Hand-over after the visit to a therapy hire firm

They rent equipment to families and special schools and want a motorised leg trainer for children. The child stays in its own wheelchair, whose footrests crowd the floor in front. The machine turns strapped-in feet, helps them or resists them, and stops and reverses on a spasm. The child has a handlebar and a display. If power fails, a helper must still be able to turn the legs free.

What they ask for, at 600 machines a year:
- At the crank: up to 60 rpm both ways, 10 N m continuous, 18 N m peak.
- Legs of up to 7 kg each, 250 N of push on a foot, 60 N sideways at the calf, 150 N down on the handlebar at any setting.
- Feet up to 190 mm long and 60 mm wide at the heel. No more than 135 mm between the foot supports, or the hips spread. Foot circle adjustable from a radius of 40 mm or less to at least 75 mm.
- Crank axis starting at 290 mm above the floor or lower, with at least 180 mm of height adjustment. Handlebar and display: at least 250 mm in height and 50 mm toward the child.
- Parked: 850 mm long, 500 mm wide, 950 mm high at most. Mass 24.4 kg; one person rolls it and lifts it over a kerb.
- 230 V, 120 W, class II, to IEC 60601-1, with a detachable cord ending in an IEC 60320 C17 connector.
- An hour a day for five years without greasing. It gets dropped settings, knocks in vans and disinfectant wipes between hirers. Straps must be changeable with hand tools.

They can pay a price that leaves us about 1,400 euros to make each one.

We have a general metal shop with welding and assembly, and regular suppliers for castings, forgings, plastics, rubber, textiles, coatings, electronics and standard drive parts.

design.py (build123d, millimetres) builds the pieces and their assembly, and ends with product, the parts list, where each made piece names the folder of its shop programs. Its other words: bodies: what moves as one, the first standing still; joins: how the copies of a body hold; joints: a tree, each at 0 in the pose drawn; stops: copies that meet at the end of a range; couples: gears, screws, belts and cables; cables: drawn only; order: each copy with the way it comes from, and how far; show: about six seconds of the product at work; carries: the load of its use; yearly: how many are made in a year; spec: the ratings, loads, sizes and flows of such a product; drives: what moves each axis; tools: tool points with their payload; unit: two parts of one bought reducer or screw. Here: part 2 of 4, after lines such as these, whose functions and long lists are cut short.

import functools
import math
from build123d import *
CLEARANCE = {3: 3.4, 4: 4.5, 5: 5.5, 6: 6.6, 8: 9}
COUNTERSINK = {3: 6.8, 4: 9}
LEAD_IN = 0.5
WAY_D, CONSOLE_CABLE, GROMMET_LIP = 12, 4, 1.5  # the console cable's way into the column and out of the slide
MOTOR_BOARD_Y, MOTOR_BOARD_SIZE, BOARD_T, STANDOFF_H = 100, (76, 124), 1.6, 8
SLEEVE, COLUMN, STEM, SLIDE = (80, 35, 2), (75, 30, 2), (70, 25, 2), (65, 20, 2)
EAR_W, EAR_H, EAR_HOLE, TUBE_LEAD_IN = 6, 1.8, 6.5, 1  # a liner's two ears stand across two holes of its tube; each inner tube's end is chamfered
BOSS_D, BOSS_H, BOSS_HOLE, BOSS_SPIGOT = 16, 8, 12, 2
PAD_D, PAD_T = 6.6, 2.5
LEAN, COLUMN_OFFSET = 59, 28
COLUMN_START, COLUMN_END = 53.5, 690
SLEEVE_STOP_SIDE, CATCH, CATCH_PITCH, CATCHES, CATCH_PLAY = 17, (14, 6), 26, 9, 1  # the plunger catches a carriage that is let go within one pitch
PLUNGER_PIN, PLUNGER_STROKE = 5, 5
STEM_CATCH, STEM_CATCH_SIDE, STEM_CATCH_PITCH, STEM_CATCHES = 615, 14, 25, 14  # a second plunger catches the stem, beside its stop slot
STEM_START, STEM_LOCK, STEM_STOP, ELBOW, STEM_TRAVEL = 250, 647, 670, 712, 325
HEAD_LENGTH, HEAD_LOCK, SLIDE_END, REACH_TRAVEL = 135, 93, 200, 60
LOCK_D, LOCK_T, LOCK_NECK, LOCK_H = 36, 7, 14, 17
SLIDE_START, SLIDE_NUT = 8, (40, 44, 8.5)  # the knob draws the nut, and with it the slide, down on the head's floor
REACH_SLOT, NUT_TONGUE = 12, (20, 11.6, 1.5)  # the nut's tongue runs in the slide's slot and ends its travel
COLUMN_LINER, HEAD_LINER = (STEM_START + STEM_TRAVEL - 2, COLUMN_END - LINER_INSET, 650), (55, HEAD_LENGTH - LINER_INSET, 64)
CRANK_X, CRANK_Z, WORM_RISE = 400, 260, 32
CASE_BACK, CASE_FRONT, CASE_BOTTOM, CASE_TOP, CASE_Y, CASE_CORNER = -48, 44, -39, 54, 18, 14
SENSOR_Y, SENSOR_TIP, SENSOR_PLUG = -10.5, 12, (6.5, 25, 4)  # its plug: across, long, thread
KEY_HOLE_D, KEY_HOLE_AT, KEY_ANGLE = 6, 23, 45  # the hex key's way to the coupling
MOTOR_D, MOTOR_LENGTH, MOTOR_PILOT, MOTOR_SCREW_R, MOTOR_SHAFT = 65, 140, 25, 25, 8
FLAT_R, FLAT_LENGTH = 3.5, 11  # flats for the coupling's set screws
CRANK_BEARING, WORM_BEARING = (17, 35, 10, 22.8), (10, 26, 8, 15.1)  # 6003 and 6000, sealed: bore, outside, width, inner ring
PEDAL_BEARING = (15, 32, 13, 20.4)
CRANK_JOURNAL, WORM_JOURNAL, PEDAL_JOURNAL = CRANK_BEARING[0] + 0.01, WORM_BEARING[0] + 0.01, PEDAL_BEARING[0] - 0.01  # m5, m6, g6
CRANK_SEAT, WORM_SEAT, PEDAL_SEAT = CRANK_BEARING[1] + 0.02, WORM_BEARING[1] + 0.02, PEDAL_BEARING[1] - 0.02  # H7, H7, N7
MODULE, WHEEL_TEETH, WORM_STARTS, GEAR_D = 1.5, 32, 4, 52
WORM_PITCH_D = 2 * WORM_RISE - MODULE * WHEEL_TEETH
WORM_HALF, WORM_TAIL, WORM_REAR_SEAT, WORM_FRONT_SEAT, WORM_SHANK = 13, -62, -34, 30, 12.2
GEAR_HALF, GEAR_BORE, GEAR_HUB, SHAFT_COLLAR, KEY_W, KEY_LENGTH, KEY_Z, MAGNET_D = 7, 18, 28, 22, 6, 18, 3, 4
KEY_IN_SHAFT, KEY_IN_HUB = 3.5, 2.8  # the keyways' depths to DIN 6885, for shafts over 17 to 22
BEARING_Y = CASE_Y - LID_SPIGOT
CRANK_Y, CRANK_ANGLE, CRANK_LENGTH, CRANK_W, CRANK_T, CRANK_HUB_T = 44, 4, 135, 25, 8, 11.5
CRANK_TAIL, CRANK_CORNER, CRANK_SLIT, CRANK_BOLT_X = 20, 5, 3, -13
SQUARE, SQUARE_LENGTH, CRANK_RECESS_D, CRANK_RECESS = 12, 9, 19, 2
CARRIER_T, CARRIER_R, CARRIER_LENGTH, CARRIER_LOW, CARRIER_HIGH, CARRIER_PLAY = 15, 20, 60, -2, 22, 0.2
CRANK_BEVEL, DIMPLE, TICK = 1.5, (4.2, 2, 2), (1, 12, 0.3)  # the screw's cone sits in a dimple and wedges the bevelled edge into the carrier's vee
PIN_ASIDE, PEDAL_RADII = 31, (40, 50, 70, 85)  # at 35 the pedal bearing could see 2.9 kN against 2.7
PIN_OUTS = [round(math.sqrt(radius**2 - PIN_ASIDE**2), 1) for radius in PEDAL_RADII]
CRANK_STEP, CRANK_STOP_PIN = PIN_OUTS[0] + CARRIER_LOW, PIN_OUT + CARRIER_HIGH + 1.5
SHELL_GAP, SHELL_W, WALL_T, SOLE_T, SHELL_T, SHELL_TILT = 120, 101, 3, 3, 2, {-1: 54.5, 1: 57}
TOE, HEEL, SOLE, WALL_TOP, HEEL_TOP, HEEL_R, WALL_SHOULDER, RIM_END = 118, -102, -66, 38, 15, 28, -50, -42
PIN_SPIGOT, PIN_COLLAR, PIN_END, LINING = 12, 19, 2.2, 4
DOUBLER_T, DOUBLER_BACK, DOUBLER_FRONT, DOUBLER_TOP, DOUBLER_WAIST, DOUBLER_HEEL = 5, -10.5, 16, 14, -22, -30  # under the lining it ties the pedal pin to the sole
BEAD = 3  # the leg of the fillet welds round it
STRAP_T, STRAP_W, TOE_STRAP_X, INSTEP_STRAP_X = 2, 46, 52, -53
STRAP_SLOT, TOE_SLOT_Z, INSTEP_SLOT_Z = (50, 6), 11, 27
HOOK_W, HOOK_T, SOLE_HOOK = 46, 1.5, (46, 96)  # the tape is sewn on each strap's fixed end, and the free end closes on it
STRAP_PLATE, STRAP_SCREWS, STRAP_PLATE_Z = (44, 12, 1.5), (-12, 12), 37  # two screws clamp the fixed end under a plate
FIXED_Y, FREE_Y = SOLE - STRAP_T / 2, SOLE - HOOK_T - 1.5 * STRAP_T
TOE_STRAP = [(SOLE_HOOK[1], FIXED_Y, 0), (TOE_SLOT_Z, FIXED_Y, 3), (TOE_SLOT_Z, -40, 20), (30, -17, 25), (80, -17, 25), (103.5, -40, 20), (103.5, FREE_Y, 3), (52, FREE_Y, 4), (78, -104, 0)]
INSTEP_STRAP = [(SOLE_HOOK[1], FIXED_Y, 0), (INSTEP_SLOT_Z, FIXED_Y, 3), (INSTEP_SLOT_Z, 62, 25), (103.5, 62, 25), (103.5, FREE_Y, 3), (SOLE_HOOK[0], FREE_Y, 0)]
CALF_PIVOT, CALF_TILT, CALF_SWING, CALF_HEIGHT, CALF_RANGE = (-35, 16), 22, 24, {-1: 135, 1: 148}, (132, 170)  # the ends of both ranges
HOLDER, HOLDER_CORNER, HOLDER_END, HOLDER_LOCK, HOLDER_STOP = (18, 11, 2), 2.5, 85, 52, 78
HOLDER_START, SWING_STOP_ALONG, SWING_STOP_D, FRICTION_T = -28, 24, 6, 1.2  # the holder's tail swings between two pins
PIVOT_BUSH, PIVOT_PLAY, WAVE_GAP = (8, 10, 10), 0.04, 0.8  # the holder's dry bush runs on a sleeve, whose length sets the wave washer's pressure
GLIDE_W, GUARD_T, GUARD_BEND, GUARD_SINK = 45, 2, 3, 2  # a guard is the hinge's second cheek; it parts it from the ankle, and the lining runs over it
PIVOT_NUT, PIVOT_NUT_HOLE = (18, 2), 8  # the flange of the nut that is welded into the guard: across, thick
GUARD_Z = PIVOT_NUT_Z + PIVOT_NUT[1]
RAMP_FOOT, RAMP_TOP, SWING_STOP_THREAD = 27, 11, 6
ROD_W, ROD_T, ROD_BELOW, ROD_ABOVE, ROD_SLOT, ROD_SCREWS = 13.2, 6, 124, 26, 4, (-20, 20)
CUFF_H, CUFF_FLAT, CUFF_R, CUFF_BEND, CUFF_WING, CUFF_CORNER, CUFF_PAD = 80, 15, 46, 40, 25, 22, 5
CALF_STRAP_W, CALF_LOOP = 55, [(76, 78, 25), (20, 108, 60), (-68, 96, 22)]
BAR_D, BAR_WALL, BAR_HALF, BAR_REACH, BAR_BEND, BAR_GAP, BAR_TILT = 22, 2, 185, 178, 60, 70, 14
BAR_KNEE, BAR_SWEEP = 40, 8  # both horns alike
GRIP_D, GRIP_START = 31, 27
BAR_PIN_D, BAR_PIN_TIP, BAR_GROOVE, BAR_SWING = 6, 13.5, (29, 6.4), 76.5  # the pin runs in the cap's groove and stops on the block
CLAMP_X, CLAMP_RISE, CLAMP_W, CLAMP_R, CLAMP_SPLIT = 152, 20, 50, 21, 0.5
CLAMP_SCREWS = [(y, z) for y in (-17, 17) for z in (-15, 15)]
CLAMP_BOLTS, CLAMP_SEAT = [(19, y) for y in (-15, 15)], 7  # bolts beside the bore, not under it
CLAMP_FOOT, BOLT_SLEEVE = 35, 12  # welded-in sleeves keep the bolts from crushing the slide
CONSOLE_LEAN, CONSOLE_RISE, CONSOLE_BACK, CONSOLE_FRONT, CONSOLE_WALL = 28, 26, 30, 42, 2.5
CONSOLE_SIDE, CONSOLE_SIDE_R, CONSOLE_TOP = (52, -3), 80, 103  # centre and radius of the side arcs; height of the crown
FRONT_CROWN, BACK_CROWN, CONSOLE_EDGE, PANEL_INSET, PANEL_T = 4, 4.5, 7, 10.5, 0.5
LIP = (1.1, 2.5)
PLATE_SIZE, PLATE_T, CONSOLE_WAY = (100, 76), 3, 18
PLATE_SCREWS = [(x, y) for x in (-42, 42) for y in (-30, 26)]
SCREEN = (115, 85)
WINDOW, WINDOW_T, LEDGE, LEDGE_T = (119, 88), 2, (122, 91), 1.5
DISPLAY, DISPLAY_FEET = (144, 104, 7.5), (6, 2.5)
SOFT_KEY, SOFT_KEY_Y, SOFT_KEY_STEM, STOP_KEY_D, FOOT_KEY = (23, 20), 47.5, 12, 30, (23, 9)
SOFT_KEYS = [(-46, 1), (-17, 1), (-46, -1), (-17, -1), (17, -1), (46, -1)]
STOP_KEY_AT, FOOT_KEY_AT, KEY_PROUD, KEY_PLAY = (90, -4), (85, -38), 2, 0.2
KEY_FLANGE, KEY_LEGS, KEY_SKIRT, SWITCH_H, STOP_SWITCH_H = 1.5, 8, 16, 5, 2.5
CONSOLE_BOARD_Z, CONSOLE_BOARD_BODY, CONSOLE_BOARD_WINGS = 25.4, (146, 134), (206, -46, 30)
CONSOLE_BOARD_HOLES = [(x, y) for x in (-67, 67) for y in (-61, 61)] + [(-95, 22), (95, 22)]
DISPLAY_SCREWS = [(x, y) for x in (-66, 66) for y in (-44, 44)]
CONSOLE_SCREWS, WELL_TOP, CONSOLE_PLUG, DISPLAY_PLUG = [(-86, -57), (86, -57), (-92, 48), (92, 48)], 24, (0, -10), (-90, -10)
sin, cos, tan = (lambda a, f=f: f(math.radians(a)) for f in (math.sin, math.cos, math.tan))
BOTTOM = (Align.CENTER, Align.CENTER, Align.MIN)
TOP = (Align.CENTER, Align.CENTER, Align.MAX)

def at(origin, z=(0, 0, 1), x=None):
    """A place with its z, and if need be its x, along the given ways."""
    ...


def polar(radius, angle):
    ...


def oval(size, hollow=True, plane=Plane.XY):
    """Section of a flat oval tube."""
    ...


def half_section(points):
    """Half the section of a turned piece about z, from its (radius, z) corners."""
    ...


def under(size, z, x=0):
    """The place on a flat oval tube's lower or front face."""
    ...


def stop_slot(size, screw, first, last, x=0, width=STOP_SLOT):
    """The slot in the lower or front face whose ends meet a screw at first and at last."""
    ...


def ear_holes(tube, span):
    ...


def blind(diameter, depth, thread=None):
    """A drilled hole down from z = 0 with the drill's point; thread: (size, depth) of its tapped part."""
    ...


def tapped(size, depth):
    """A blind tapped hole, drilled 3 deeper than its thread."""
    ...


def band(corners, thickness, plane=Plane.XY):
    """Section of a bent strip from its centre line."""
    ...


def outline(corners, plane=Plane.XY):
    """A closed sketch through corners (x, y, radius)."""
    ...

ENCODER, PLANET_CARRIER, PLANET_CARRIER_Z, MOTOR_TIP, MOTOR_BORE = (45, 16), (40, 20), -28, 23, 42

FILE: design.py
def make_motor_rotor():
    """The gearhead's output."""
    with BuildPart() as rotor:
        with BuildSketch(Plane.XY.offset(-MOTOR_BORE - 5.8)):
            Circle(MOTOR_SHAFT / 2)
        extrude(amount=MOTOR_BORE + 5.8 + MOTOR_TIP)
        chamfer(rotor.edges().sort_by(Axis.Z)[-1], LEAD_IN)
        with Locations(at((*polar(FLAT_R, KEY_ANGLE), MOTOR_TIP), (*polar(1, KEY_ANGLE), 0), (0, 0, 1))):
            Box(2 * FLAT_LENGTH, MOTOR_SHAFT, 1, align=BOTTOM, mode=Mode.SUBTRACT)
        with Locations((0, 0, PLANET_CARRIER_Z)):
            Cylinder(PLANET_CARRIER[0] / 2, PLANET_CARRIER[1])
    return rotor.part


COUPLING_D, COUPLING_LENGTH, COUPLING_Z = 20, 25, WORM_TAIL - 1.5
COUPLING_TAPS = [at((*polar(FLAT_R, KEY_ANGLE), s * (CASE_BACK - KEY_HOLE_AT - COUPLING_Z)), (*polar(1, KEY_ANGLE), 0)) for s in (-1, 1)]


def make_coupling():
    with BuildPart() as coupling:
        Cylinder(COUPLING_D / 2, COUPLING_LENGTH)
        Hole(MOTOR_SHAFT / 2)
        with BuildSketch():
            Circle(COUPLING_D / 2)
            Circle(COUPLING_D / 2 - 1, mode=Mode.SUBTRACT)
        extrude(amount=2.5, both=True, mode=Mode.SUBTRACT)
        with Locations(*[place * Pos(Z=-1) for place in COUPLING_TAPS]):
            Cylinder(4 / 2, COUPLING_D / 2, align=BOTTOM, mode=Mode.SUBTRACT)
    return coupling.part


def make_worm():
    seat, width, tail, shank = WORM_JOURNAL / 2, WORM_BEARING[2], MOTOR_SHAFT / 2, WORM_SHANK / 2
    rear, front = WORM_REAR_SEAT, WORM_FRONT_SEAT
    with BuildPart() as worm:
        revolve(half_section([(0, WORM_TAIL), (tail - LEAD_IN, WORM_TAIL), (tail, WORM_TAIL + LEAD_IN), (tail, rear - width), (seat - LEAD_IN, rear - width), (seat, rear - width + LEAD_IN),
                              (seat, rear), (shank, rear), (shank, front), (seat, front), (seat, front + width - LEAD_IN), (seat - LEAD_IN, front + width), (0, front + width)]), Axis.Z)
        Cylinder(WORM_PITCH_D / 2, 2 * WORM_HALF)
        with Locations(at((*polar(FLAT_R, KEY_ANGLE), WORM_TAIL), (*polar(1, KEY_ANGLE), 0), (0, 0, 1))):
            Box(2 * FLAT_LENGTH, MOTOR_SHAFT, 1, align=BOTTOM, mode=Mode.SUBTRACT)
    return worm.part


KEYWAY_TO = GEAR_BORE / 2 + KEY_IN_HUB  # to DIN 6885


def make_worm_wheel():
    with BuildPart() as wheel:
        revolve(half_section([(0, BEARING_Y), (SHAFT_COLLAR / 2, BEARING_Y), (SHAFT_COLLAR / 2, BEARING_Y - 1), (GEAR_HUB / 2, BEARING_Y - 1), (GEAR_HUB / 2, GEAR_HALF),
                              (GEAR_D / 2, GEAR_HALF), (GEAR_D / 2, -GEAR_HALF), (0, -GEAR_HALF)]), Axis.Z)
        Torus(WORM_RISE, WORM_PITCH_D / 2 + 0.1, mode=Mode.SUBTRACT)
        with Locations(at((0, 0, -GEAR_HALF), (0, 0, -1))):
            CounterSinkHole(GEAR_BORE / 2, GEAR_BORE / 2 + LEAD_IN, counter_sink_angle=90)
        Box(KEYWAY_TO, KEY_W, 4 * BEARING_Y, align=(Align.MIN, Align.CENTER, Align.CENTER), mode=Mode.SUBTRACT)
    return wheel.part


MAGNET_PLACE, MAGNET_POCKET = at((-SHAFT_COLLAR / 2, 0, SENSOR_Y), (-1, 0, 0)), (MAGNET_D + 0.1, 2.2)
SHAFT_END, SHAFT_THREAD, KEY_FLOOR = CRANK_Y + SQUARE_LENGTH, 13, GEAR_BORE / 2 - KEY_IN_SHAFT
SQUARE_FIT = SQUARE - 0.04


def shaft_line(stock=0):
    """The crankshaft's outside from left to right; stock is left on the bearing seats for grinding."""
    journal, seat = CRANK_JOURNAL / 2 + stock, GEAR_BORE / 2 - 0.01
    return [(journal - 1, -SHAFT_END), (journal, 1 - SHAFT_END), (journal, -BEARING_Y), (SHAFT_COLLAR / 2, -BEARING_Y), (SHAFT_COLLAR / 2, -GEAR_HALF), (seat, -GEAR_HALF),
            (seat, BEARING_Y - 1), (journal, BEARING_Y - 0.5), (journal, SHAFT_END - 1), (journal - 1, SHAFT_END)]


def make_crankshaft():
    with BuildPart() as shaft:
        revolve(half_section([(0, -SHAFT_END), *shaft_line(), (0, SHAFT_END)]), Axis.Z)
        for side in (-1, 1):
            end = Plane((0, 0, side * SHAFT_END), (1, 0, 0), (0, 0, side))
            with BuildSketch(end):
                Circle(SHAFT_COLLAR / 2)
                Rectangle(SQUARE_FIT, SQUARE_FIT, mode=Mode.SUBTRACT)
            extrude(amount=-SQUARE_LENGTH, mode=Mode.SUBTRACT)
            with Locations(end):
                add(tapped(6, SHAFT_THREAD), mode=Mode.SUBTRACT)
        with BuildSketch(Plane((KEY_FLOOR, 0, KEY_Z), (0, 0, 1), (1, 0, 0))):
            SlotOverall(KEY_LENGTH, KEY_W)
        extrude(amount=KEY_W, mode=Mode.SUBTRACT)
        with Locations(MAGNET_PLACE):
            Hole(MAGNET_POCKET[0] / 2, MAGNET_POCKET[1])
    return shaft.part


def make_shaft_key():
    with BuildPart() as key:
        with BuildSketch():
            SlotOverall(KEY_LENGTH, KEY_W)
        extrude(amount=KEY_W)
    return key.part


SENSOR_LENGTH = 35


def make_index_sensor():
    with BuildPart() as sensor:
        Cylinder(2.5, SENSOR_LENGTH, align=BOTTOM)
    return sensor.part


def make_sensor_plug():
    """It screws on the sensor's end, which lies at z = 0, and passes the cable channel."""
    diameter, length, mouth = SENSOR_PLUG
    with BuildPart() as plug:
        with Locations((0, 0, -mouth)):
            Cylinder(diameter / 2, length, align=BOTTOM)
        chamfer(plug.edges().sort_by(Axis.Z)[-1], 1.5)
        Cylinder(5 / 2, mouth, align=TOP, mode=Mode.SUBTRACT)
    return plug.part


KNOB_D, KNOB_H, KNOB_NECK, KNOB_STUD, REACH_STUD = 52, 36, 21, 18, 30
KNOB_CENTRE = KNOB_STUD + KNOB_NECK


def make_knob(stud):
    with BuildPart() as knob:
        with BuildSketch(Plane.XZ):
            with Locations((0, stud + KNOB_NECK)):
                Ellipse(KNOB_D / 2, KNOB_H / 2)
            split(bisect_by=Plane.YZ)
        revolve(axis=Axis.Z)
        revolve(half_section([(0, 0), (3.2, 0), (4, 0.8), (4, stud), (8, stud), (9, stud + KNOB_NECK), (0, stud + KNOB_NECK)]), Axis.Z)
    return knob.part


def make_pressure_pad():
    with BuildPart() as pad:
        Cylinder(PAD_D / 2, PAD_T, align=BOTTOM)
    return pad.part


PLUNGER_SHANK, PLUNGER_COLLAR, PLUNGER_TIP = 10, 4, BOSS_H + (SLEEVE[1] - COLUMN[1]) / 2 + COLUMN[2]


def make_index_plunger():
    with BuildPart() as body:
        add(make_nut(PLUNGER_PIN + 0.06, 13, PLUNGER_COLLAR))
        Cylinder(8 / 2, PLUNGER_SHANK, align=TOP)
        Hole(PLUNGER_PIN / 2 + 0.03)
    return body.part


def make_plunger_pin():
    pin = PLUNGER_PIN / 2
    with BuildPart() as plunger:
        revolve(outline([(0, -PLUNGER_TIP, 0), (pin, -PLUNGER_TIP, 0.2), (pin, PLUNGER_COLLAR, 0), (7, PLUNGER_COLLAR, 0), (7, 10, 1), (11, 11, 1), (11, 16, 1.5), (0, 16, 0)], Plane.XZ), Axis.Z)
    return plunger.part


# ---------------------------------------------------------------- cranks and pedals
CARRIER_SCREW_Y, TRACK_Z = (CARRIER_LOW + CARRIER_HIGH) / 2, CRANK_HUB_T - CRANK_T
DIMPLES = [at((out + CARRIER_SCREW_Y, s * CRANK_W / 2, TRACK_Z + CRANK_T / 2), (0, s, 0)) for s in (-1, 1) for out in PIN_OUTS]
TICKS = [out + CARRIER_HIGH + TICK[0] / 2 for out in PIN_OUTS[:-1]]  # read at the carrier's outer edge; the stop pin marks the last radius
CRANK_BOLT, BEVEL_PAST = at((CRANK_BOLT_X, CRANK_W / 2, CRANK_HUB_T / 2), (0, 1, 0)), 0.5


def crank_bevel():
    """What the chamfer mill takes from both edges of a track at z = 0."""
    with BuildPart() as cut:
        with BuildSketch(Plane.XY.offset(TRACK_Z + 1)):
            with Locations(*[(CRANK_STEP + CRANK_LENGTH / 2, s * (CRANK_W / 2 + BEVEL_PAST)) for s in (-1, 1)]):
                SlotCenterToCenter(CRANK_LENGTH, 2 * (TRACK_Z + 1 + CRANK_BEVEL + BEVEL_PAST))
        extrude(amount=-TRACK_Z - 1 - CRANK_BEVEL - BEVEL_PAST / 2, taper=45)
    return cut.part


def make_crank_arm():
    """x runs along the arm, z outward from the shaft's shoulder. A bolt across the slit draws the hub tight on the shaft's square."""
    half = CRANK_W / 2
    with BuildPart() as crank:
        extrude(outline([(-CRANK_TAIL, -half, CRANK_CORNER), (CRANK_LENGTH, -half, 0), (CRANK_LENGTH, half, 0), (-CRANK_TAIL, half, CRANK_CORNER)]), CRANK_HUB_T)
        with Locations((CRANK_STEP, 0)):
            Box(CRANK_LENGTH, CRANK_W, TRACK_Z, align=(Align.MIN, Align.CENTER, Align.MIN), mode=Mode.SUBTRACT)
        with Locations((0, 0, CRANK_HUB_T), Pos(Z=TRACK_Z) * Rot(X=180)):
            add(crank_bevel(), mode=Mode.SUBTRACT)
        Box(SQUARE, SQUARE, 3 * CRANK_HUB_T, mode=Mode.SUBTRACT)
        Box(CRANK_TAIL, CRANK_SLIT, 3 * CRANK_HUB_T, align=(Align.MAX, Align.CENTER, Align.CENTER), mode=Mode.SUBTRACT)
        with Locations((0, 0, CRANK_HUB_T)):
            Hole(CRANK_RECESS_D / 2, CRANK_RECESS)
        with Locations(CRANK_BOLT):
            Hole(CLEARANCE[6] / 2)
        with Locations(*DIMPLES):
            CounterSinkHole(DIMPLE[1] / 2, DIMPLE[0] / 2, DIMPLE[2], 90)
            add(blind(*DIMPLE[1:]), mode=Mode.SUBTRACT)
        with BuildSketch(Plane.XY.offset(CRANK_HUB_T)):
            with Locations(*[(x, 0) for x in TICKS]):
                SlotOverall(TICK[1], TICK[0], 90)
        extrude(amount=-TICK[2], mode=Mode.SUBTRACT)
        with Locations((CRANK_STOP_PIN, 0)):
            Hole(3 / 2)  # for the carrier's stop pin
    return crank.part


CARRIER_SHOULDER_D, CARRIER_FLANK, CONE_TIP = 27, PIN_ASIDE - CRANK_W / 2 - 0.5, 1.5
WINDOW_HALF, VEE_X = (CRANK_T + CARRIER_PLAY) / 2, CRANK_BEVEL - CRANK_W / 2 - CARRIER_PLAY / 4  # the vee's flanks bear before its floor
CARRIER_WINDOW = [(x, s * z) for s in (1, -1) for x, z in [(VEE_X - CRANK_BEVEL - CARRIER_PLAY, CRANK_T / 2 - CRANK_BEVEL - CARRIER_PLAY), (VEE_X + CARRIER_PLAY / 2, WINDOW_HALF),
                                                           (CRANK_W / 2 + CARRIER_PLAY, WINDOW_HALF)][::s]]


def carrier_blank():
    return outline([(-CARRIER_R, -CARRIER_R, CARRIER_R - 1), (CARRIER_FLANK, -CARRIER_R, 14), (CARRIER_FLANK, CARRIER_LOW, 0), (CARRIER_LENGTH, CARRIER_LOW, 3),
                    (CARRIER_LENGTH, CARRIER_HIGH, 3), (-CARRIER_R, CARRIER_HIGH, 5)])


def carrier_screw(side):
    return at((CARRIER_LENGTH, CARRIER_SCREW_Y, -side * CARRIER_T / 2), (1, 0, 0))


def pedal_carrier(side):
    """The pedal's axis is z, from the inner face; the crank passes along y. The shoulder keeps bearing and pedal from coming out."""
    with BuildPart() as carrier:
        extrude(carrier_blank(), CARRIER_T)
        Hole(CARRIER_SHOULDER_D / 2)
        with Locations(at((0, 0, 0), (0, 0, -1))):
            CounterSinkHole(PEDAL_SEAT / 2, PEDAL_SEAT / 2 + 0.3, PEDAL_BEARING[2], 90)
        with BuildSketch(Plane((PIN_ASIDE, CARRIER_HIGH, CARRIER_T / 2), (1, 0, 0), (0, -1, 0))):
            Polygon(*CARRIER_WINDOW[::-1], align=None)
        extrude(amount=CARRIER_HIGH - CARRIER_LOW, mode=Mode.SUBTRACT)
        with Locations(carrier_screw(-1)):
            Hole(6 / 2, CARRIER_LENGTH - PIN_ASIDE)  # M6
        if side > 0:
            mirror(about=Plane.XY, mode=Mode.REPLACE)
    return carrier.part


def make_pedal_carrier_left():
    return pedal_carrier(-1)


def make_pedal_carrier_right():
    return pedal_carrier(1)


CARRIER_SCREW_LENGTH, CONE_SINK = 16, (DIMPLE[0] - CONE_TIP) / 2
CARRIER_SCREW_TOP = PIN_ASIDE + CRANK_W / 2 - CONE_SINK + CARRIER_SCREW_LENGTH


def make_carrier_screw():
    with BuildPart() as screw:
        add(make_screw("ISO4026", 6, CARRIER_SCREW_LENGTH))
        with Locations((0, 0, -CARRIER_SCREW_LENGTH)):
            Cone(CONE_TIP / 2, CONE_TIP / 2 + CARRIER_SCREW_LENGTH, CARRIER_SCREW_LENGTH, align=BOTTOM, mode=Mode.INTERSECT)
    return screw.part


PIN_SHOULDER = CRANK_Y + PEDAL_BEARING[2] - SHELL_GAP / 2
PIN_TIP, PIN_CLIP_GROOVE = PIN_SHOULDER - PEDAL_BEARING[2] - PIN_END, (14.3, 1.1)  # groove for DIN 471 15 x 1
PIN_OUTSIDE = [(PEDAL_JOURNAL / 2 - 0.3, PIN_TIP), (PEDAL_JOURNAL / 2, PIN_TIP + 0.3), (PEDAL_JOURNAL / 2, PIN_SHOULDER), (PIN_COLLAR / 2, PIN_SHOULDER),
               (PIN_COLLAR / 2, 0), (PIN_SPIGOT / 2 - 0.1, 0), (PIN_SPIGOT / 2 - 0.1, WALL_T + DOUBLER_T)]


def make_pedal_pin():
    """Its collar is welded to the wall, and its end to the doubler."""
    with BuildPart() as pin:
        revolve(half_section([(0, PIN_TIP), *PIN_OUTSIDE, (0, WALL_T + DOUBLER_T)]), Axis.Z)
        with BuildSketch(Plane.XY.offset(PIN_SHOULDER - PEDAL_BEARING[2])):
            Circle(PIN_COLLAR / 2)
            Circle(PIN_CLIP_GROOVE[0] / 2, mode=Mode.SUBTRACT)
        extrude(amount=-PIN_CLIP_GROOVE[1], mode=Mode.SUBTRACT)
    return pin.part


HEEL_START = HEEL + HEEL_R
SWING_STOP_ASIDE = (HOLDER[0] + SWING_STOP_D) / 2
SWING_STOPS = [(CALF_PIVOT[0] + s * (SWING_STOP_ALONG * sin(CALF_SWING) + SWING_STOP_ASIDE * cos(CALF_SWING)),
                CALF_PIVOT[1] - SWING_STOP_ALONG * cos(CALF_SWING) + SWING_STOP_ASIDE * sin(CALF_SWING)) for s in (-1, 1)]


def wall_side(bottom, plane=Plane.XY):
    """The tall inner wall ahead of the heel."""
    sweep_r = WALL_TOP - SOLE
    with BuildSketch(plane) as wall:
        with Locations((TOE - sweep_r, SOLE)):
            Circle(sweep_r)
        add(outline([(HEEL_START, SOLE, 0), (TOE - sweep_r, SOLE, 0), (TOE - sweep_r, WALL_TOP, 0), (WALL_SHOULDER, WALL_TOP, 20), (HEEL_START, HEEL_TOP, 0)]))
        with Locations((HEEL_START, bottom)):
            Rectangle(TOE - HEEL_START, 2 * sweep_r, align=Align.MIN, mode=Mode.INTERSECT)
    return wall.sketch


def heel_line(inset, end, start=None):
    """Centre line of a strip round the heel, that far inside the shell's skin, seen from below; it leaves the tall wall at start."""
    start = start or inset
    return [(HEEL_START + 1, start, 0), (HEEL + inset, start, HEEL_R - inset), (HEEL + inset, SHELL_W - inset, HEEL_R - inset), (end, SHELL_W - inset, 0)]


RIM_TOP = [(HEEL_START + 4, HEEL_TOP), (RIM_END, SOLE + 10)]


def shell_wall(side):
    with BuildPart() as wall:
        extrude(wall_side(SOLE), WALL_T)
        extrude(band(heel_line(WALL_T / 2, RIM_END), WALL_T, Plane.XZ.offset(-SOLE)), HEEL_TOP - SOLE, dir=(0, 1, 0))
        with BuildSketch(Plane.XY.offset(SHELL_W)):
            Polygon(*RIM_TOP, (RIM_END, HEEL_TOP), align=None)
        extrude(amount=2 * WALL_T, both=True, mode=Mode.SUBTRACT)
        for places, diameter in (([(0, 0)], PIN_SPIGOT), (SWING_STOPS, SWING_STOP_SPIGOT)):
            with Locations(*places):
                Hole(diameter / 2, 2 * WALL_T)
        with Locations(at(CALF_PIVOT, (0, 0, -1))):
            CounterSinkHole(CLEARANCE[4] / 2, COUNTERSINK[4] / 2, 2 * WALL_T, 90)
        if side < 0:
            mirror(about=Plane.XY, mode=Mode.REPLACE)
    return wall.part


def make_shell_wall_left():
    return shell_wall(-1)


def make_shell_wall_right():
    return shell_wall(1)


def doubler_blank():
    """The origin is the pedal's axis; its foot stands on the sole."""
    foot = SOLE + SOLE_T
    with BuildSketch() as doubler:
        add(outline([(DOUBLER_HEEL, foot, 0), (DOUBLER_FRONT, foot, 0), (DOUBLER_FRONT, DOUBLER_TOP, 13), (DOUBLER_BACK, DOUBLER_TOP, 10), (DOUBLER_BACK, DOUBLER_WAIST, 20)]))
        Circle(PIN_SPIGOT / 2, mode=Mode.SUBTRACT)
    return doubler.sketch


def make_pin_doubler():
    """Welded to the wall along its rim, and to the sole along its foot."""
    with BuildPart() as doubler:
        extrude(doubler_blank(), DOUBLER_T, dir=(0, 0, 1))
    return doubler.part


PAD_BOTTOM, PAD_RIM_END, ANKLE_Z = SOLE + SOLE_T + LINING, HEEL_START + 4, GUARD_Z + GUARD_T + LINING / 2
RAMP_R, RAMP_SLOPE = GUARD_BEND + GUARD_T + LINING / 2, math.degrees(math.atan2(ANKLE_Z - WALL_T - LINING / 2, RAMP_FOOT - RAMP_TOP))
# Centre lines seen from below: the lining rises over the doubler and the guard to the level of the calf's pad, and runs on round the heel.
PAD_LINE = [(HEEL_START, ANKLE_Z, 0), (RAMP_TOP, ANKLE_Z, RAMP_R), (RAMP_FOOT, WALL_T + LINING / 2, RAMP_R), (TOE, WALL_T + LINING / 2, 0)]
PAD_HEEL = heel_line(WALL_T + LINING / 2, PAD_RIM_END, ANKLE_Z)
GUARD_KNEE, GUARD_DROP = RAMP_TOP - (GUARD_T + LINING) / 2 * tan(RAMP_SLOPE / 2), GUARD_Z + GUARD_T / 2 - WALL_T - GUARD_T / 2 * cos(RAMP_SLOPE)
GUARD_LINE = [(HEEL_START, GUARD_Z + GUARD_T / 2, 0), (GUARD_KNEE, GUARD_Z + GUARD_T / 2, GUARD_BEND + GUARD_T / 2),
              (GUARD_KNEE + GUARD_DROP / tan(RAMP_SLOPE), GUARD_Z + GUARD_T / 2 - GUARD_DROP, 0)]


def guard_side():
    """The wall's outline, lowered so that the lining stands over the guard's edge."""
    with BuildSketch() as guard:
        with Locations((0, -GUARD_SINK)):
            add(wall_side(PAD_BOTTOM + GUARD_SINK))
    return guard.sketch


def hinge_guard(side):
    """It stands on both swing stops and, with its nut, on the pivot's sleeve; its ramp stands on the wall."""
    with BuildPart() as guard:
        extrude(band(GUARD_LINE, GUARD_T, Plane.XZ.offset(-SOLE)), WALL_TOP - SOLE, dir=(0, 1, 0))
        extrude(guard_side(), SHELL_W, dir=(0, 0, 1), mode=Mode.INTERSECT)
        with Locations(*[(x, y, GUARD_Z + GUARD_T) for x, y in SWING_STOPS]):
            CounterSinkHole(CLEARANCE[3] / 2, COUNTERSINK[3] / 2, 2 * GUARD_T, 90)
        with Locations((*CALF_PIVOT, GUARD_Z + GUARD_T)):
            Hole(PIVOT_NUT_HOLE / 2, 2 * GUARD_T)
        if side < 0:
            mirror(about=Plane.XY, mode=Mode.REPLACE)
    return guard.part


def make_hinge_guard_left():
    return hinge_guard(-1)


def make_hinge_guard_right():
    return hinge_guard(1)


PIVOT_NUT_H = PIVOT_NUT[1] + GUARD_T
PIVOT_NUT_LINE = [(PIVOT_NUT_HOLE / 2 - 0.6, PIVOT_NUT_H), (PIVOT_NUT_HOLE / 2 - 0.1, PIVOT_NUT_H - 0.5), (PIVOT_NUT_HOLE / 2 - 0.1, PIVOT_NUT[1]), (PIVOT_NUT[0] / 2, PIVOT_NUT[1]),
                  (PIVOT_NUT[0] / 2, 0)]


def make_pivot_nut():
    """Welded from the lining's side, and dressed flush. Sleeve and wave washer bear on its flange."""
    with BuildPart() as nut:
        revolve(half_section([(0, PIVOT_NUT_H), *PIVOT_NUT_LINE, (0, 0)]), Axis.Z)
        Hole(4 / 2)  # M4
    return nut.part


SWING_STOP_SPIGOT = 5
SWING_STOP_LINE = [(SWING_STOP_SPIGOT / 2 - 0.5, 0), (SWING_STOP_SPIGOT / 2 - 0.05, 0.45), (SWING_STOP_SPIGOT / 2 - 0.05, WALL_T), (SWING_STOP_D / 2, WALL_T), (SWING_STOP_D / 2, GUARD_Z)]


def make_swing_stop():
    """Welded from the wall's back, and dressed flush."""
    with BuildPart() as stop:
        revolve(half_section([(0, 0), *SWING_STOP_LINE, (0, GUARD_Z)]), Axis.Z)
        with Locations((0, 0, GUARD_Z)):
            add(tapped(3, SWING_STOP_THREAD), mode=Mode.SUBTRACT)
    return stop.part


def wall_pad(side):
    with BuildPart() as pad:
        extrude(band(PAD_LINE, LINING, Plane.XZ.offset(-SOLE)), WALL_TOP - SOLE + 1, dir=(0, 1, 0))
        extrude(wall_side(PAD_BOTTOM), SHELL_W, dir=(0, 0, 1), mode=Mode.INTERSECT)
        extrude(band(PAD_HEEL, LINING, Plane.XZ.offset(-PAD_BOTTOM)), HEEL_TOP - PAD_BOTTOM, dir=(0, 1, 0))
        if side < 0:
            mirror(about=Plane.XY, mode=Mode.REPLACE)
    return pad.part


def make_wall_pad_left():
    return wall_pad(-1)


def make_wall_pad_right():
    return wall_pad(1)


def glide_plate_blank():
    """The calf holder rubs on it, greased; the origin is the pivot."""
    half, bottom, top = GLIDE_W / 2, HOLDER_START - 2.5, WALL_TOP - CALF_PIVOT[1] - 1
    right = [(half, bottom, 8), (half, 8, 5), (10, top, 5)]
    with BuildSketch() as plate:
        add(outline(right + [(-x, y, r) for x, y, r in right[::-1]]))
        Circle(CLEARANCE[4] / 2, mode=Mode.SUBTRACT)
        with Locations(*[(x - CALF_PIVOT[0], y - CALF_PIVOT[1]) for x, y in SWING_STOPS]):
            Circle(SWING_STOP_D / 2 + 0.3, mode=Mode.SUBTRACT)
    return plate.sketch


def make_glide_plate():
    with BuildPart() as plate:
        extrude(glide_plate_blank(), FRICTION_T, dir=(0, 0, 1))
    return plate.part


def sole_outline():
    """x toward the toe, y outward."""
    heel, corner = HEEL + WALL_T, HEEL_R - WALL_T
    with BuildSketch() as sole:
        add(outline([(heel, WALL_T, corner), (TOE, WALL_T, 0), (TOE, SHELL_W - WALL_T, 8), (heel, SHELL_W - WALL_T, corner)]))
        with Locations((TOE_STRAP_X, TOE_SLOT_Z), (INSTEP_STRAP_X, INSTEP_SLOT_Z)):
            SlotOverall(*STRAP_SLOT, mode=Mode.SUBTRACT)
    return sole.sketch


SOLE_SCREWS = [(middle + x, STRAP_PLATE_Z) for middle in (TOE_STRAP_X, INSTEP_STRAP_X) for x in STRAP_SCREWS]


def make_sole_plate():
    with BuildPart() as sole:
        extrude(sole_outline(), SOLE_T / 2, both=True)
        with Locations(*SOLE_SCREWS):
            Hole(4 / 2)  # M4
    return sole.part


def sole_pad_blank():
    """It is notched round the doubler and its welds."""
    with BuildSketch() as pad:
        add(sole_outline())
        with Locations(((DOUBLER_HEEL + DOUBLER_FRONT) / 2, 0)):
            RectangleRounded(DOUBLER_FRONT - DOUBLER_HEEL + 2 * BEAD, 2 * (WALL_T + DOUBLER_T + BEAD), BEAD, mode=Mode.SUBTRACT)
    return pad.sketch

def make_sole_pad():
    with BuildPart() as pad:
        extrude(sole_pad_blank(), LINING / 2, both=True)
    return pad.part


def strap(line, width, fixed):
    """Elastic webbing with a loop face. It is screwed down at fixed, runs right round shell and limb, and closes on the hook tape that is sewn on its own first end."""
    with BuildPart() as webbing:
        extrude(band(line, STRAP_T), width / 2, both=True)
        with Locations(*[at((*fixed, z), (0, 1, 0)) for z in STRAP_SCREWS]):
            Cylinder(CLEARANCE[4] / 2, 2 * STRAP_T, mode=Mode.SUBTRACT)
    return webbing.part


def make_sole_hook_tape():
    with BuildPart() as tape:
        Box(SOLE_HOOK[1] - SOLE_HOOK[0], HOOK_T, HOOK_W)
    return tape.part


FOOT_STRAP_FIXED, CALF_STRAP_FIXED = (STRAP_PLATE_Z, FIXED_Y), (0, -ROD_T - STRAP_T / 2)


def make_toe_strap():
    return strap(TOE_STRAP, STRAP_W, FOOT_STRAP_FIXED)


def make_instep_strap():
    return strap(INSTEP_STRAP, STRAP_W, FOOT_STRAP_FIXED)


def strap_plate_blank():
    with BuildSketch() as plate:
        RectangleRounded(*STRAP_PLATE[:2], 4)
        with Locations(*[(x, 0) for x in STRAP_SCREWS]):
            Circle(CLEARANCE[4] / 2, mode=Mode.SUBTRACT)
    return plate.sketch


def make_strap_plate():
    with BuildPart() as plate:
        extrude(strap_plate_blank(), STRAP_PLATE[2])
    return plate.part


PIVOT_SLEEVE_D, PIVOT_SLEEVE_BORE, PIVOT_SLEEVE_LENGTH = PIVOT_BUSH[0] - PIVOT_PLAY, 4.2, HOLDER[1] + WAVE_GAP
PIVOT_SLEEVE_LINE = [(PIVOT_SLEEVE_D / 2 - 0.3, PIVOT_SLEEVE_LENGTH), (PIVOT_SLEEVE_D / 2, PIVOT_SLEEVE_LENGTH - 0.3), (PIVOT_SLEEVE_D / 2, 0)]


def make_pivot_sleeve():
    """One screw from the wall's back clamps it between glide plate and pivot nut. With that screw out, the holder lifts out with sleeve, bush and washer, and the lining stays on."""
    with BuildPart() as sleeve:
        revolve(half_section([(0, PIVOT_SLEEVE_LENGTH), *PIVOT_SLEEVE_LINE, (0, 0)]), Axis.Z)
        Hole(PIVOT_SLEEVE_BORE / 2)
    return sleeve.part


HOLDER_LOCKS = [at((s * HOLDER[0] / 2, 0, HOLDER_LOCK), (s, 0, 0)) for s in (-1, 1)]


def make_calf_holder():
    """z runs up the shin from the pivot, y toward the leg."""
    width, height, wall = HOLDER
    with BuildPart() as holder:
        with BuildSketch(Plane.XY.offset(HOLDER_START)):
            RectangleRounded(width, height, HOLDER_CORNER)
            RectangleRounded(width - 2 * wall, height - 2 * wall, HOLDER_CORNER - wall, mode=Mode.SUBTRACT)
        extrude(amount=HOLDER_END - HOLDER_START)
        with Locations(under(HOLDER, 0)):
            Hole(PIVOT_BUSH[1] / 2)  # H7, through both walls
        with Locations(under(HOLDER, HOLDER_STOP)):
            Hole(3 / 2, 2 * wall)  # M3
        with Locations(*HOLDER_LOCKS):
            Hole(4 / 2, 2 * wall)  # M4 on both edges, so that one tube serves either side; a welded nut lengthens the thread in use
    return holder.part


def calf_rod_blank():
    """x runs up the shin from the cuff's middle."""
    with BuildSketch() as rod:
        with Locations(((ROD_ABOVE - ROD_BELOW) / 2, 0)):
            RectangleRounded(ROD_ABOVE + ROD_BELOW, ROD_W, 2)
    return rod.sketch


def calf_rod_slot():
    with BuildSketch() as slot:
        with Locations((HOLDER_STOP - sum(CALF_RANGE) / 2, 0)):
            SlotOverall(CALF_RANGE[1] - CALF_RANGE[0] + 3, ROD_SLOT)  # for the stop screw
    return slot.sketch


def make_calf_rod():
    with BuildPart() as rod:
        extrude(calf_rod_blank(), ROD_T)
        extrude(calf_rod_slot(), ROD_T, mode=Mode.SUBTRACT)
        with Locations(*[(x, 0, ROD_T) for x in ROD_SCREWS]):
            Hole(3 / 2)  # M3
        with Locations(*[(x, 0, ROD_T) for x in STRAP_SCREWS]):
            Hole(4 / 2)  # M4
    return rod.part


def cuff_line(rise):
    """Centre line across the calf shell, that far from its back toward the leg."""
    radius = CUFF_R - rise
    knee = CUFF_FLAT + radius * tan(CUFF_BEND / 2)
    tip = (CUFF_FLAT + radius * sin(CUFF_BEND) + CUFF_WING * cos(CUFF_BEND), CUFF_R - radius * cos(CUFF_BEND) + CUFF_WING * sin(CUFF_BEND))
    return [(-tip[0], tip[1], 0), (-knee, rise, radius), (knee, rise, radius), (*tip, 0)]


def cuff(rise, thickness):
    with BuildPart() as curved:
        extrude(band(cuff_line(rise), thickness), CUFF_H / 2, both=True)
        corners = [e for e in curved.edges() if e.geom_type == GeomType.LINE and abs(e.length - thickness) < 0.01 and abs(e.center().X) > cuff_line(rise)[-1][0] - 0.1]
        fillet(corners, CUFF_CORNER)
    return curved.part


CUFF_SCREWS = [at((0, SHELL_T, z), (0, 1, 0)) for z in ROD_SCREWS]  # under the pad


def make_calf_shell():
    with BuildPart() as shell:
        add(cuff(SHELL_T / 2, SHELL_T))
        with Locations(*CUFF_SCREWS):
            CounterSinkHole(CLEARANCE[3] / 2, COUNTERSINK[3] / 2, 2 * SHELL_T, 90)
    return shell.part


def make_calf_pad():
    return cuff(SHELL_T + CUFF_PAD / 2, CUFF_PAD)


ROD_KNEE = (ROD_W / 2 + 0.7, CALF_STRAP_FIXED[1])
SPAN = Vector(*ROD_KNEE) - Vector(CUFF_FLAT, CUFF_R)
SPAN_ANGLE = math.degrees(math.atan2(SPAN.X, -SPAN.Y) + math.acos((CUFF_R + STRAP_T / 2) / SPAN.length))  # the strap spans from the rod's back to the shell's curve


def calf_layer(lift, side, past=0):
    """Centre line on one side, from near the rod to the wing's tip or past it, that far outside the strap's first layer."""
    radius, wrap = CUFF_R + STRAP_T / 2 + lift, (CUFF_BEND - SPAN_ANGLE) / 2
    near = Vector(*ROD_KNEE) + Vector(*polar(4, SPAN_ANGLE)) + Vector(*polar(lift, SPAN_ANGLE - 90))
    corner = Vector(CUFF_FLAT, CUFF_R) + Vector(*polar(radius / cos(wrap), SPAN_ANGLE + wrap - 90))
    tip = Vector(*cuff_line(CUFF_R - radius)[-1][:2]) + Vector(*polar(past, CUFF_BEND))
    return [(side * point.X, point.Y, r) for point, r in ((near, 0), (corner, radius), (tip, 15 if past else 0))]


def calf_strap_line():
    """From one wing's tip over the rod's back, round the calf, and back over its own first end."""
    over_rod = [(s * ROD_KNEE[0], ROD_KNEE[1], 1.5 * STRAP_T) for s in (-1, 1)]
    return [*calf_layer(0, -1)[:0:-1], *over_rod, *calf_layer(0, 1, 10)[1:], *CALF_LOOP, *calf_layer(STRAP_T + HOOK_T, -1, 10)[::-1]]


def make_calf_strap():
    return strap(calf_strap_line(), CALF_STRAP_W, CALF_STRAP_FIXED)


def make_calf_hook_tape():
    with BuildPart() as tape:
        extrude(band(calf_layer((STRAP_T + HOOK_T) / 2, -1), HOOK_T), HOOK_W / 2, both=True)
    return tape.part


def make_thumb_screw():
    with BuildPart() as screw:
        revolve(outline([(0, 0, 0), (1.6, 0, 0), (2, 0.5, 0), (2, 10, 0), (4.5, 10, 0), (4.5, 22, 1), (7, 23, 0.5), (7, 27, 1), (0, 27, 0)], Plane.XZ), Axis.Z)
    return screw.part


# ---------------------------------------------------------------- stem and handlebar
MITRE = LEAN / 2
STEM_DROP = round(ELBOW - STEM[1] / 2 * tan(MITRE) - COLUMN_END + 0.3 / tan(LEAN), 1)  # until the head lands on the column's mouth
STEM_SLOT = (STEM_STOP + STEM_DROP + 1, STEM_STOP - STEM_TRAVEL)


def make_stem_tube():
    with BuildPart() as tube:
        extrude(oval(STEM, plane=Plane.XY.offset(STEM_START)), ELBOW - STEM_START + STEM[1])
        chamfer(tube.faces().sort_by(Axis.Z)[0].outer_wire().edges(), TUBE_LEAD_IN)
        split(bisect_by=Plane((0, 0, ELBOW), z_dir=(0, sin(MITRE), -cos(MITRE))))
        extrude(stop_slot(STEM, 4, *STEM_SLOT), -5, mode=Mode.SUBTRACT)
        for k in range(STEM_CATCHES):
            rest = STEM_CATCH + CATCH_PLAY - k * STEM_CATCH_PITCH  # where the plunger's pin comes to rest
            extrude(stop_slot(STEM, PLUNGER_PIN, rest, rest - CATCH[0] + PLUNGER_PIN, STEM_CATCH_SIDE, CATCH[1]), -5, mode=Mode.SUBTRACT)
    return tube.part


def make_stem_head():
    with BuildPart() as tube:
        extrude(oval(STEM, plane=Plane.XY.offset(-STEM[1])), HEAD_LENGTH + STEM[1])
        split(bisect_by=Plane((0, 0, 0), z_dir=(0, sin(MITRE), cos(MITRE))))
        with Locations(under(STEM, HEAD_LOCK)):
            Hole(CLEARANCE[8] / 2, 5)
        with Locations(*ear_holes(STEM, HEAD_LINER)):
            Hole(EAR_HOLE / 2, 5)
    return tube.part


LOCK_LINE = [(LOCK_NECK / 2 - LEAD_IN, LOCK_H), (LOCK_NECK / 2, LOCK_H - LEAD_IN), (LOCK_NECK / 2, LOCK_T), (LOCK_D / 2 - 1, LOCK_T), (LOCK_D / 2, LOCK_T - 1), (LOCK_D / 2, 0)]


def make_lock_plate():
    with BuildPart() as plate:
        revolve(half_section([(0, LOCK_H), *LOCK_LINE, (0, 0)]), Axis.Z)
        Hole(CLEARANCE[8] / 2)
    return plate.part


def slide_nut_blank():
    """It bears on the whole width of the slide's flat."""
    with BuildSketch() as nut:
        RectangleRounded(*SLIDE_NUT[:2], 4)
    return nut.sketch


def nut_tongue():
    with BuildSketch(Plane.XY.offset(SLIDE_NUT[2])) as tongue:
        SlotOverall(*NUT_TONGUE[:2])
    return tongue.sketch


def make_slide_nut():
    with BuildPart() as nut:
        extrude(slide_nut_blank(), SLIDE_NUT[2])
        extrude(nut_tongue(), NUT_TONGUE[2])
        Hole(8 / 2)  # M8
    return nut.part


SLIDE_BOLTS = [under(SLIDE, CLAMP_X + x, y) for x, y in CLAMP_BOLTS]


def make_reach_slide():
    with BuildPart() as tube:
        extrude(oval(SLIDE, plane=Plane.XY.offset(SLIDE_START)), SLIDE_END - SLIDE_START + SLIDE[1])
        chamfer(tube.faces().sort_by(Axis.Z)[0].outer_wire().edges(), TUBE_LEAD_IN)
        split(bisect_by=Plane((0, 0, SLIDE_END), z_dir=(0, -sin(CONSOLE_LEAN), -cos(CONSOLE_LEAN))))
        extrude(stop_slot(SLIDE, NUT_TONGUE[0], HEAD_LOCK, HEAD_LOCK - REACH_TRAVEL, width=REACH_SLOT), -5, mode=Mode.SUBTRACT)
        with Locations(*SLIDE_BOLTS):
            Hole(BOLT_SLEEVE / 2)
    return tube.part


BOLT_SLEEVE_LINE = [(BOLT_SLEEVE / 2 - 1, 0), (BOLT_SLEEVE / 2 - 0.02, -1), (BOLT_SLEEVE / 2 - 0.02, 1 - SLIDE[1]), (BOLT_SLEEVE / 2 - 1, -SLIDE[1])]


def make_bolt_sleeve():
    """Its chamfers take the welds, which are dressed flush."""
    with BuildPart() as sleeve:
        revolve(half_section([(0, 0), *BOLT_SLEEVE_LINE, (0, -SLIDE[1])]), Axis.Z)
        Hole(CLEARANCE[6] / 2)
    return sleeve.part


def console_plate_blank():
    with BuildSketch() as plate:
        with Locations((0, -2)):
            RectangleRounded(*PLATE_SIZE, 8)
        Circle(WAY_D / 2, mode=Mode.SUBTRACT)
        with Locations(*PLATE_SCREWS):
            Circle(CLEARANCE[4] / 2, mode=Mode.SUBTRACT)
    return plate.sketch


def make_console_plate():
    with BuildPart() as plate:
        extrude(console_plate_blank(), PLATE_T)
    return plate.part


CLAMP_THREAD, CLAMP_BOLT_THREAD, CLAMP_HEAD_D = 10, 12, 10
BLOCK_OUTLINE = [(CLAMP_SPLIT, -CLAMP_RISE, 0), (CLAMP_FOOT, -CLAMP_RISE, 0), (CLAMP_FOOT, -14, 3), (16, CLAMP_R, 5), (CLAMP_SPLIT, CLAMP_R, 0)]


def make_clamp_block():
    """The handlebar's axis is y."""
    with BuildPart() as block:
        extrude(outline(BLOCK_OUTLINE, Plane.XZ), CLAMP_W / 2, both=True)
        with Locations(at((0, 0, 0), (0, 1, 0))):
            Hole(BAR_D / 2)
        with Locations(*[at((CLAMP_SPLIT, y, z), (-1, 0, 0)) for y, z in CLAMP_SCREWS]):
            add(tapped(5, CLAMP_THREAD), mode=Mode.SUBTRACT)
        with Locations(*[at((x, y, -CLAMP_RISE), (0, 0, -1)) for x, y in CLAMP_BOLTS]):
            add(tapped(6, CLAMP_BOLT_THREAD), mode=Mode.SUBTRACT)
    return block.part


def cap_outline(plane=Plane.XY):
    with BuildSketch(plane) as cap:
        Circle(CLAMP_R)
        with Locations((-CLAMP_SPLIT, 0.5 - CLAMP_RISE)):
            Rectangle(CLAMP_R, 2 * CLAMP_R, align=(Align.MAX, Align.MIN), mode=Mode.INTERSECT)
    return cap.sketch


def make_clamp_cap():
    with BuildPart() as cap:
        extrude(cap_outline(Plane.XZ), CLAMP_W / 2, both=True)
        with Locations(at((0, 0, 0), (0, 1, 0))):
            Hole(BAR_D / 2)
        with BuildSketch(Plane.YZ.offset(-CLAMP_SEAT)):  # the heads' seats, open toward the rim
            with Locations(*[(y, z + math.copysign(CLAMP_HEAD_D, z)) for y, z in CLAMP_SCREWS]):
                SlotCenterToCenter(2 * CLAMP_HEAD_D, CLAMP_HEAD_D, 90)
        extrude(amount=-CLAMP_R, mode=Mode.SUBTRACT)
        with Locations(*[at((-CLAMP_SEAT, y, z), (-1, 0, 0)) for y, z in CLAMP_SCREWS]):
            Hole(CLEARANCE[5] / 2)
        Cylinder(BAR_GROOVE[0] / 2, BAR_GROOVE[1], rotation=(90, 0, 0), mode=Mode.SUBTRACT)
    return cap.part


HORN = [(0, BAR_KNEE), ((BAR_HALF - BAR_KNEE) * tan(BAR_SWEEP), BAR_HALF), (BAR_REACH, BAR_HALF), (BAR_REACH, BAR_GAP)]
BAR_PIN_HOLE = BAR_PIN_D - 0.03


def make_handlebar():
    with BuildPart() as bar:
        with BuildLine():
            FilletPolyline(*[(x, -y) for x, y in HORN[::-1]], *HORN, radius=BAR_BEND)
        with BuildSketch(Plane.XZ.offset(BAR_GAP)):
            with Locations((BAR_REACH, 0)):
                Circle(BAR_D / 2)
                Circle(BAR_D / 2 - BAR_WALL, mode=Mode.SUBTRACT)
        sweep()
        with Locations(at((-BAR_D / 2, 0, 0), (-1, 0, 0))):
            Hole(BAR_PIN_HOLE / 2, BAR_D + 1)
    return bar.part


def make_foam_grip():
    with BuildPart() as grip:
        with BuildLine():
            FilletPolyline((0, GRIP_START), *HORN, radius=BAR_BEND)
        with BuildSketch(Plane.XZ.offset(-GRIP_START)):
            Circle(GRIP_D / 2)
            Circle(BAR_D / 2, mode=Mode.SUBTRACT)
        sweep()
    return grip.part


def make_bar_plug():
    stem = BAR_D / 2 - BAR_WALL + 0.3
    with BuildPart() as plug:
        revolve(outline([(0, -14, 0), (stem, -14, 1), (stem, 0, 0), (GRIP_D / 2 - 2, 0, 0), (GRIP_D / 2 - 2, 5, 4), (0, 5, 0)], Plane.XZ), Axis.Z)
    return plug.part


# ---------------------------------------------------------------- console: x to the child's right, y up the face, z toward the child from the seam
def console_rim(inset, z=0):
    """The console's outline that far inside its seam: a flat bottom, two side arcs and a crown."""
    (x, y), radius = CONSOLE_SIDE, CONSOLE_SIDE_R
    rise = CONSOLE_TOP - radius - y
    drop = (x * x - rise * rise) / (2 * rise)
    meet = polar(radius - inset, math.degrees(math.atan2(drop, x)))
    with BuildSketch(Plane.XY.offset(z)) as rim:
        with BuildLine():
            Line((-x, y - radius + inset), (x, y - radius + inset))
            for s in (-1, 1):
                ThreePointArc((s * x, y - radius + inset), (s * (x + radius - inset), y), (s * (x + meet[0]), y + meet[1]))
            ThreePointArc((-x - meet[0], y + meet[1]), (0, CONSOLE_TOP - inset), (x + meet[0], y + meet[1]))
        make_face()
    return rim.sketch


@functools.cache
def console_body(way, inset=0):
    """The solid front (way 1) or back (-1) of the console, or the room that far inside its skin; the side is crowned from the seam."""
    depth, crown = (CONSOLE_FRONT, FRONT_CROWN) if way > 0 else (CONSOLE_BACK, BACK_CROWN)
    low, top, core = CONSOLE_SIDE[1] - CONSOLE_SIDE_R, way * (depth - inset), 20
    with BuildSketch(Plane.YZ) as side:
        with BuildLine():
            TangentArc((low + inset, 0), (low + inset + crown, top), tangent=(tan(2), way))
            Polyline((low + inset + crown, top), (low + core, top), (low + core, 0), (low + inset, 0))
        make_face()
        fillet(side.vertices().sort_by_distance((low, top))[0], CONSOLE_EDGE - inset)
    with BuildPart() as body:
        extrude(console_rim(core), abs(top), dir=(0, 0, way))
        sweep(side.sketch, console_rim(0).wires()[0])
    return body.part


def soft_key_outline(grow=0):
    """Square toward the screen, round away from it."""
    width, length = SOFT_KEY
    with BuildSketch() as key:
        add(outline([(-width / 2 - grow, -grow, 2), (width / 2 + grow, -grow, 2), (width / 2 + grow, length - width / 2, 0), (-width / 2 - grow, length - width / 2, 0)]))
        with BuildSketch(mode=Mode.ADD):
            with Locations((0, length - width / 2)):
                Circle(width / 2 + grow)
            split(bisect_by=Plane((0, length - width / 2), z_dir=(0, 1, 0)))
    return key.sketch


def stop_key_outline(grow=0):
    with BuildSketch() as key:
        Circle(STOP_KEY_D / 2 + grow)
    return key.sketch


def foot_key_outline(grow=0):
    with BuildSketch() as key:
        SlotOverall(FOOT_KEY[0] + 2 * grow, FOOT_KEY[1] + 2 * grow)
    return key.sketch


SOFT_KEY_PLACES = [Pos(x, s * SOFT_KEY_Y) * Rot(Z=90 - 90 * s) for x, s in SOFT_KEYS]
FACE_INSIDE = CONSOLE_FRONT - CONSOLE_WALL
BOARD_FRONT = CONSOLE_BOARD_Z + BOARD_T


def key_holes(grow, plane=Plane.XY):
    with BuildSketch(plane) as holes:
        for places, shape in ((SOFT_KEY_PLACES, soft_key_outline), ([STOP_KEY_AT], stop_key_outline), ([FOOT_KEY_AT], foot_key_outline)):
            with Locations(*places):
                add(shape(grow))
    return holes.sketch


def screw_post(height, pilot=2.1):
    """A cored post down from z = 0 for a 2.9 thread-forming screw."""
    with BuildPart() as post:
        revolve(half_section([(0, 0.5), (3 + height * tan(1), 0.5), (3, -height), (pilot / 2 + height * tan(0.5), -height), (pilot / 2, -0.2), (0, -0.2)]), Axis.Z)
    return post.part


def window_pocket():
    with BuildPart() as pocket:
        with BuildSketch(Plane.XY.offset(FACE_INSIDE)):
            RectangleRounded(*WINDOW, 2)
        extrude(amount=CONSOLE_WALL)
    return pocket.part


def make_console_front():
    with BuildPart() as front:
        add(console_body(1))
        add(console_body(1, CONSOLE_WALL), mode=Mode.SUBTRACT)
        extrude(console_rim(CONSOLE_WALL - LIP[0] - 0.15), LIP[1] + 0.2, dir=(0, 0, 1), mode=Mode.SUBTRACT)
        extrude(console_rim(PANEL_INSET - 0.2, CONSOLE_FRONT), PANEL_T, dir=(0, 0, -1), mode=Mode.SUBTRACT)
        add(window_pocket(), mode=Mode.SUBTRACT)
        with BuildSketch(Plane.XY.offset(FACE_INSIDE)):  # the ledge that the window lies on
            RectangleRounded(*LEDGE, 3.5)
            RectangleRounded(*SCREEN, 1, mode=Mode.SUBTRACT)
        extrude(amount=-LEDGE_T)
        extrude(key_holes(KEY_PLAY, Plane.XY.offset(FACE_INSIDE)), CONSOLE_WALL, dir=(0, 0, 1), mode=Mode.SUBTRACT)
        for places, end in ((CONSOLE_BOARD_HOLES, BOARD_FRONT), (CONSOLE_SCREWS, WELL_TOP)):
            with Locations(*[(x, y, FACE_INSIDE) for x, y in places]):
                add(screw_post(FACE_INSIDE - end))
    return front.part


PLATE_INSERTS = [(x, y - CONSOLE_RISE) for x, y in PLATE_SCREWS]
WELL_FLOOR, WELL_D, INSERT_POST = WELL_TOP - 2.5, 7, (9, 8)


def make_console_back():
    floor, flare = CONSOLE_WALL - CONSOLE_BACK, (WELL_TOP + CONSOLE_BACK) * tan(1)
    with BuildPart() as back:
        add(console_body(-1))
        add(console_body(-1, CONSOLE_WALL), mode=Mode.SUBTRACT)
        with BuildSketch():  # the lip that locates the front
            add(console_rim(CONSOLE_WALL - LIP[0]))
            add(console_rim(CONSOLE_WALL), mode=Mode.SUBTRACT)
        extrude(amount=LIP[1], dir=(0, 0, 1))
        with Locations(*[(x, y, floor - 1) for x, y in CONSOLE_SCREWS]):
            Cone(WELL_D / 2 + 1.8 + flare, WELL_D / 2 + 1.8, WELL_TOP - floor + 1, align=BOTTOM)
        with Locations(*[(x, y, -CONSOLE_BACK) for x, y in CONSOLE_SCREWS]):
            Cone(WELL_D / 2 + flare, WELL_D / 2, WELL_FLOOR + CONSOLE_BACK, align=BOTTOM, mode=Mode.SUBTRACT)
            Hole(3.2 / 2)
        with Locations(*[(x, y, -CONSOLE_BACK) for x, y in PLATE_INSERTS]):
            Cone(INSERT_POST[0] / 2 + 0.2, INSERT_POST[0] / 2, INSERT_POST[1] + 1, align=BOTTOM)
            Hole(5 / 2)
        with Locations((0, -CONSOLE_RISE, -CONSOLE_BACK)):
            Hole(CONSOLE_WAY / 2, 2 * CONSOLE_WALL)
    return back.part


def key_panel_blank():
    with BuildSketch() as panel:
        add(console_rim(PANEL_INSET))
        RectangleRounded(*SCREEN, 1, mode=Mode.SUBTRACT)
        add(key_holes(2 * KEY_PLAY), mode=Mode.SUBTRACT)
    return panel.sketch


def make_key_panel():
    with BuildPart() as panel:
        extrude(key_panel_blank(), PANEL_T, dir=(0, 0, 1))
    return panel.part


def window_blank():
    with BuildSketch() as pane:
        RectangleRounded(WINDOW[0] - 0.6, WINDOW[1] - 0.6, 2)
    return pane.sketch


def make_window():
    with BuildPart() as pane:
        extrude(window_blank(), WINDOW_T)
    return pane.part


def rubber_key(shape, stem, switch=SWITCH_H, skirt=False):
    """z counts from the inside of the console's face. The stem stands over its switch; two legs or a skirt stand on the board and are the key's spring."""
    room = FACE_INSIDE - BOARD_FRONT
    with BuildPart() as key:
        extrude(shape(), CONSOLE_WALL + KEY_PROUD, dir=(0, 0, 1))
        fillet(key.edges().group_by(Axis.Z)[-1], 1.2)
        extrude(shape(1.4), KEY_FLANGE, dir=(0, 0, -1))
        if skirt:
            revolve(half_section([(KEY_SKIRT / 2, 0), (KEY_SKIRT / 2 + 0.9, 0), (KEY_SKIRT / 2 + 0.7, -room), (KEY_SKIRT / 2 + 0.2, -room)]), Axis.Z)
        with Locations(stem):
            Cone(2, 2.5, room - switch - 0.35, align=TOP)
            if not skirt:
                with Locations((-KEY_LEGS, 0), (KEY_LEGS, 0)):
                    Cone(1.2, 1.6, room, align=TOP)
    return key.part


def make_soft_key():
    return rubber_key(soft_key_outline, (0, SOFT_KEY_STEM))


def make_stop_key():
    return rubber_key(stop_key_outline, (0, 0), STOP_SWITCH_H, skirt=True)


def make_foot_key():
    return rubber_key(foot_key_outline, (0, 0))


def make_display():
    with BuildPart() as display:
        with Locations((0, 0, DISPLAY_FEET[1])):
            Box(*DISPLAY, align=BOTTOM)
        with Locations(*DISPLAY_SCREWS):
            Cylinder(DISPLAY_FEET[0] / 2, DISPLAY_FEET[1], align=BOTTOM)
            Hole(3 / 2, 6)
    return display.part


def console_board_outline():
    (width, height), (span, low, high) = CONSOLE_BOARD_BODY, CONSOLE_BOARD_WINGS
    right = [(width / 2, -height / 2, 2), (width / 2, low, 2), (span / 2, low, 2), (span / 2, high, 2), (width / 2, high, 2), (width / 2, height / 2, 2)]
    return outline(right + [(-x, y, r) for x, y, r in right[::-1]])


def make_console_board():
    with BuildPart() as board:
        extrude(console_board_outline(), BOARD_T)
        with Locations(*CONSOLE_BOARD_HOLES, *DISPLAY_SCREWS):
            Hole(3.2 / 2)
    return board.part


# ---------------------------------------------------------------- mains cord, coiled over the upper knob; places count from the knob's middle
CORD_D = 6.5
CORD_LOOPS = [(-2, 42, 150, 25.7), (14, 52, 135, 29.3), (-10, 44, 160, 32.4), (16, 60, 168, 30), (6, 32, 140, 26)]  # middle, half width, drop, top
CORD_PITCH, CORD_FIRST, CORD_SHOULDER = 7.5, 15, (30, 22)
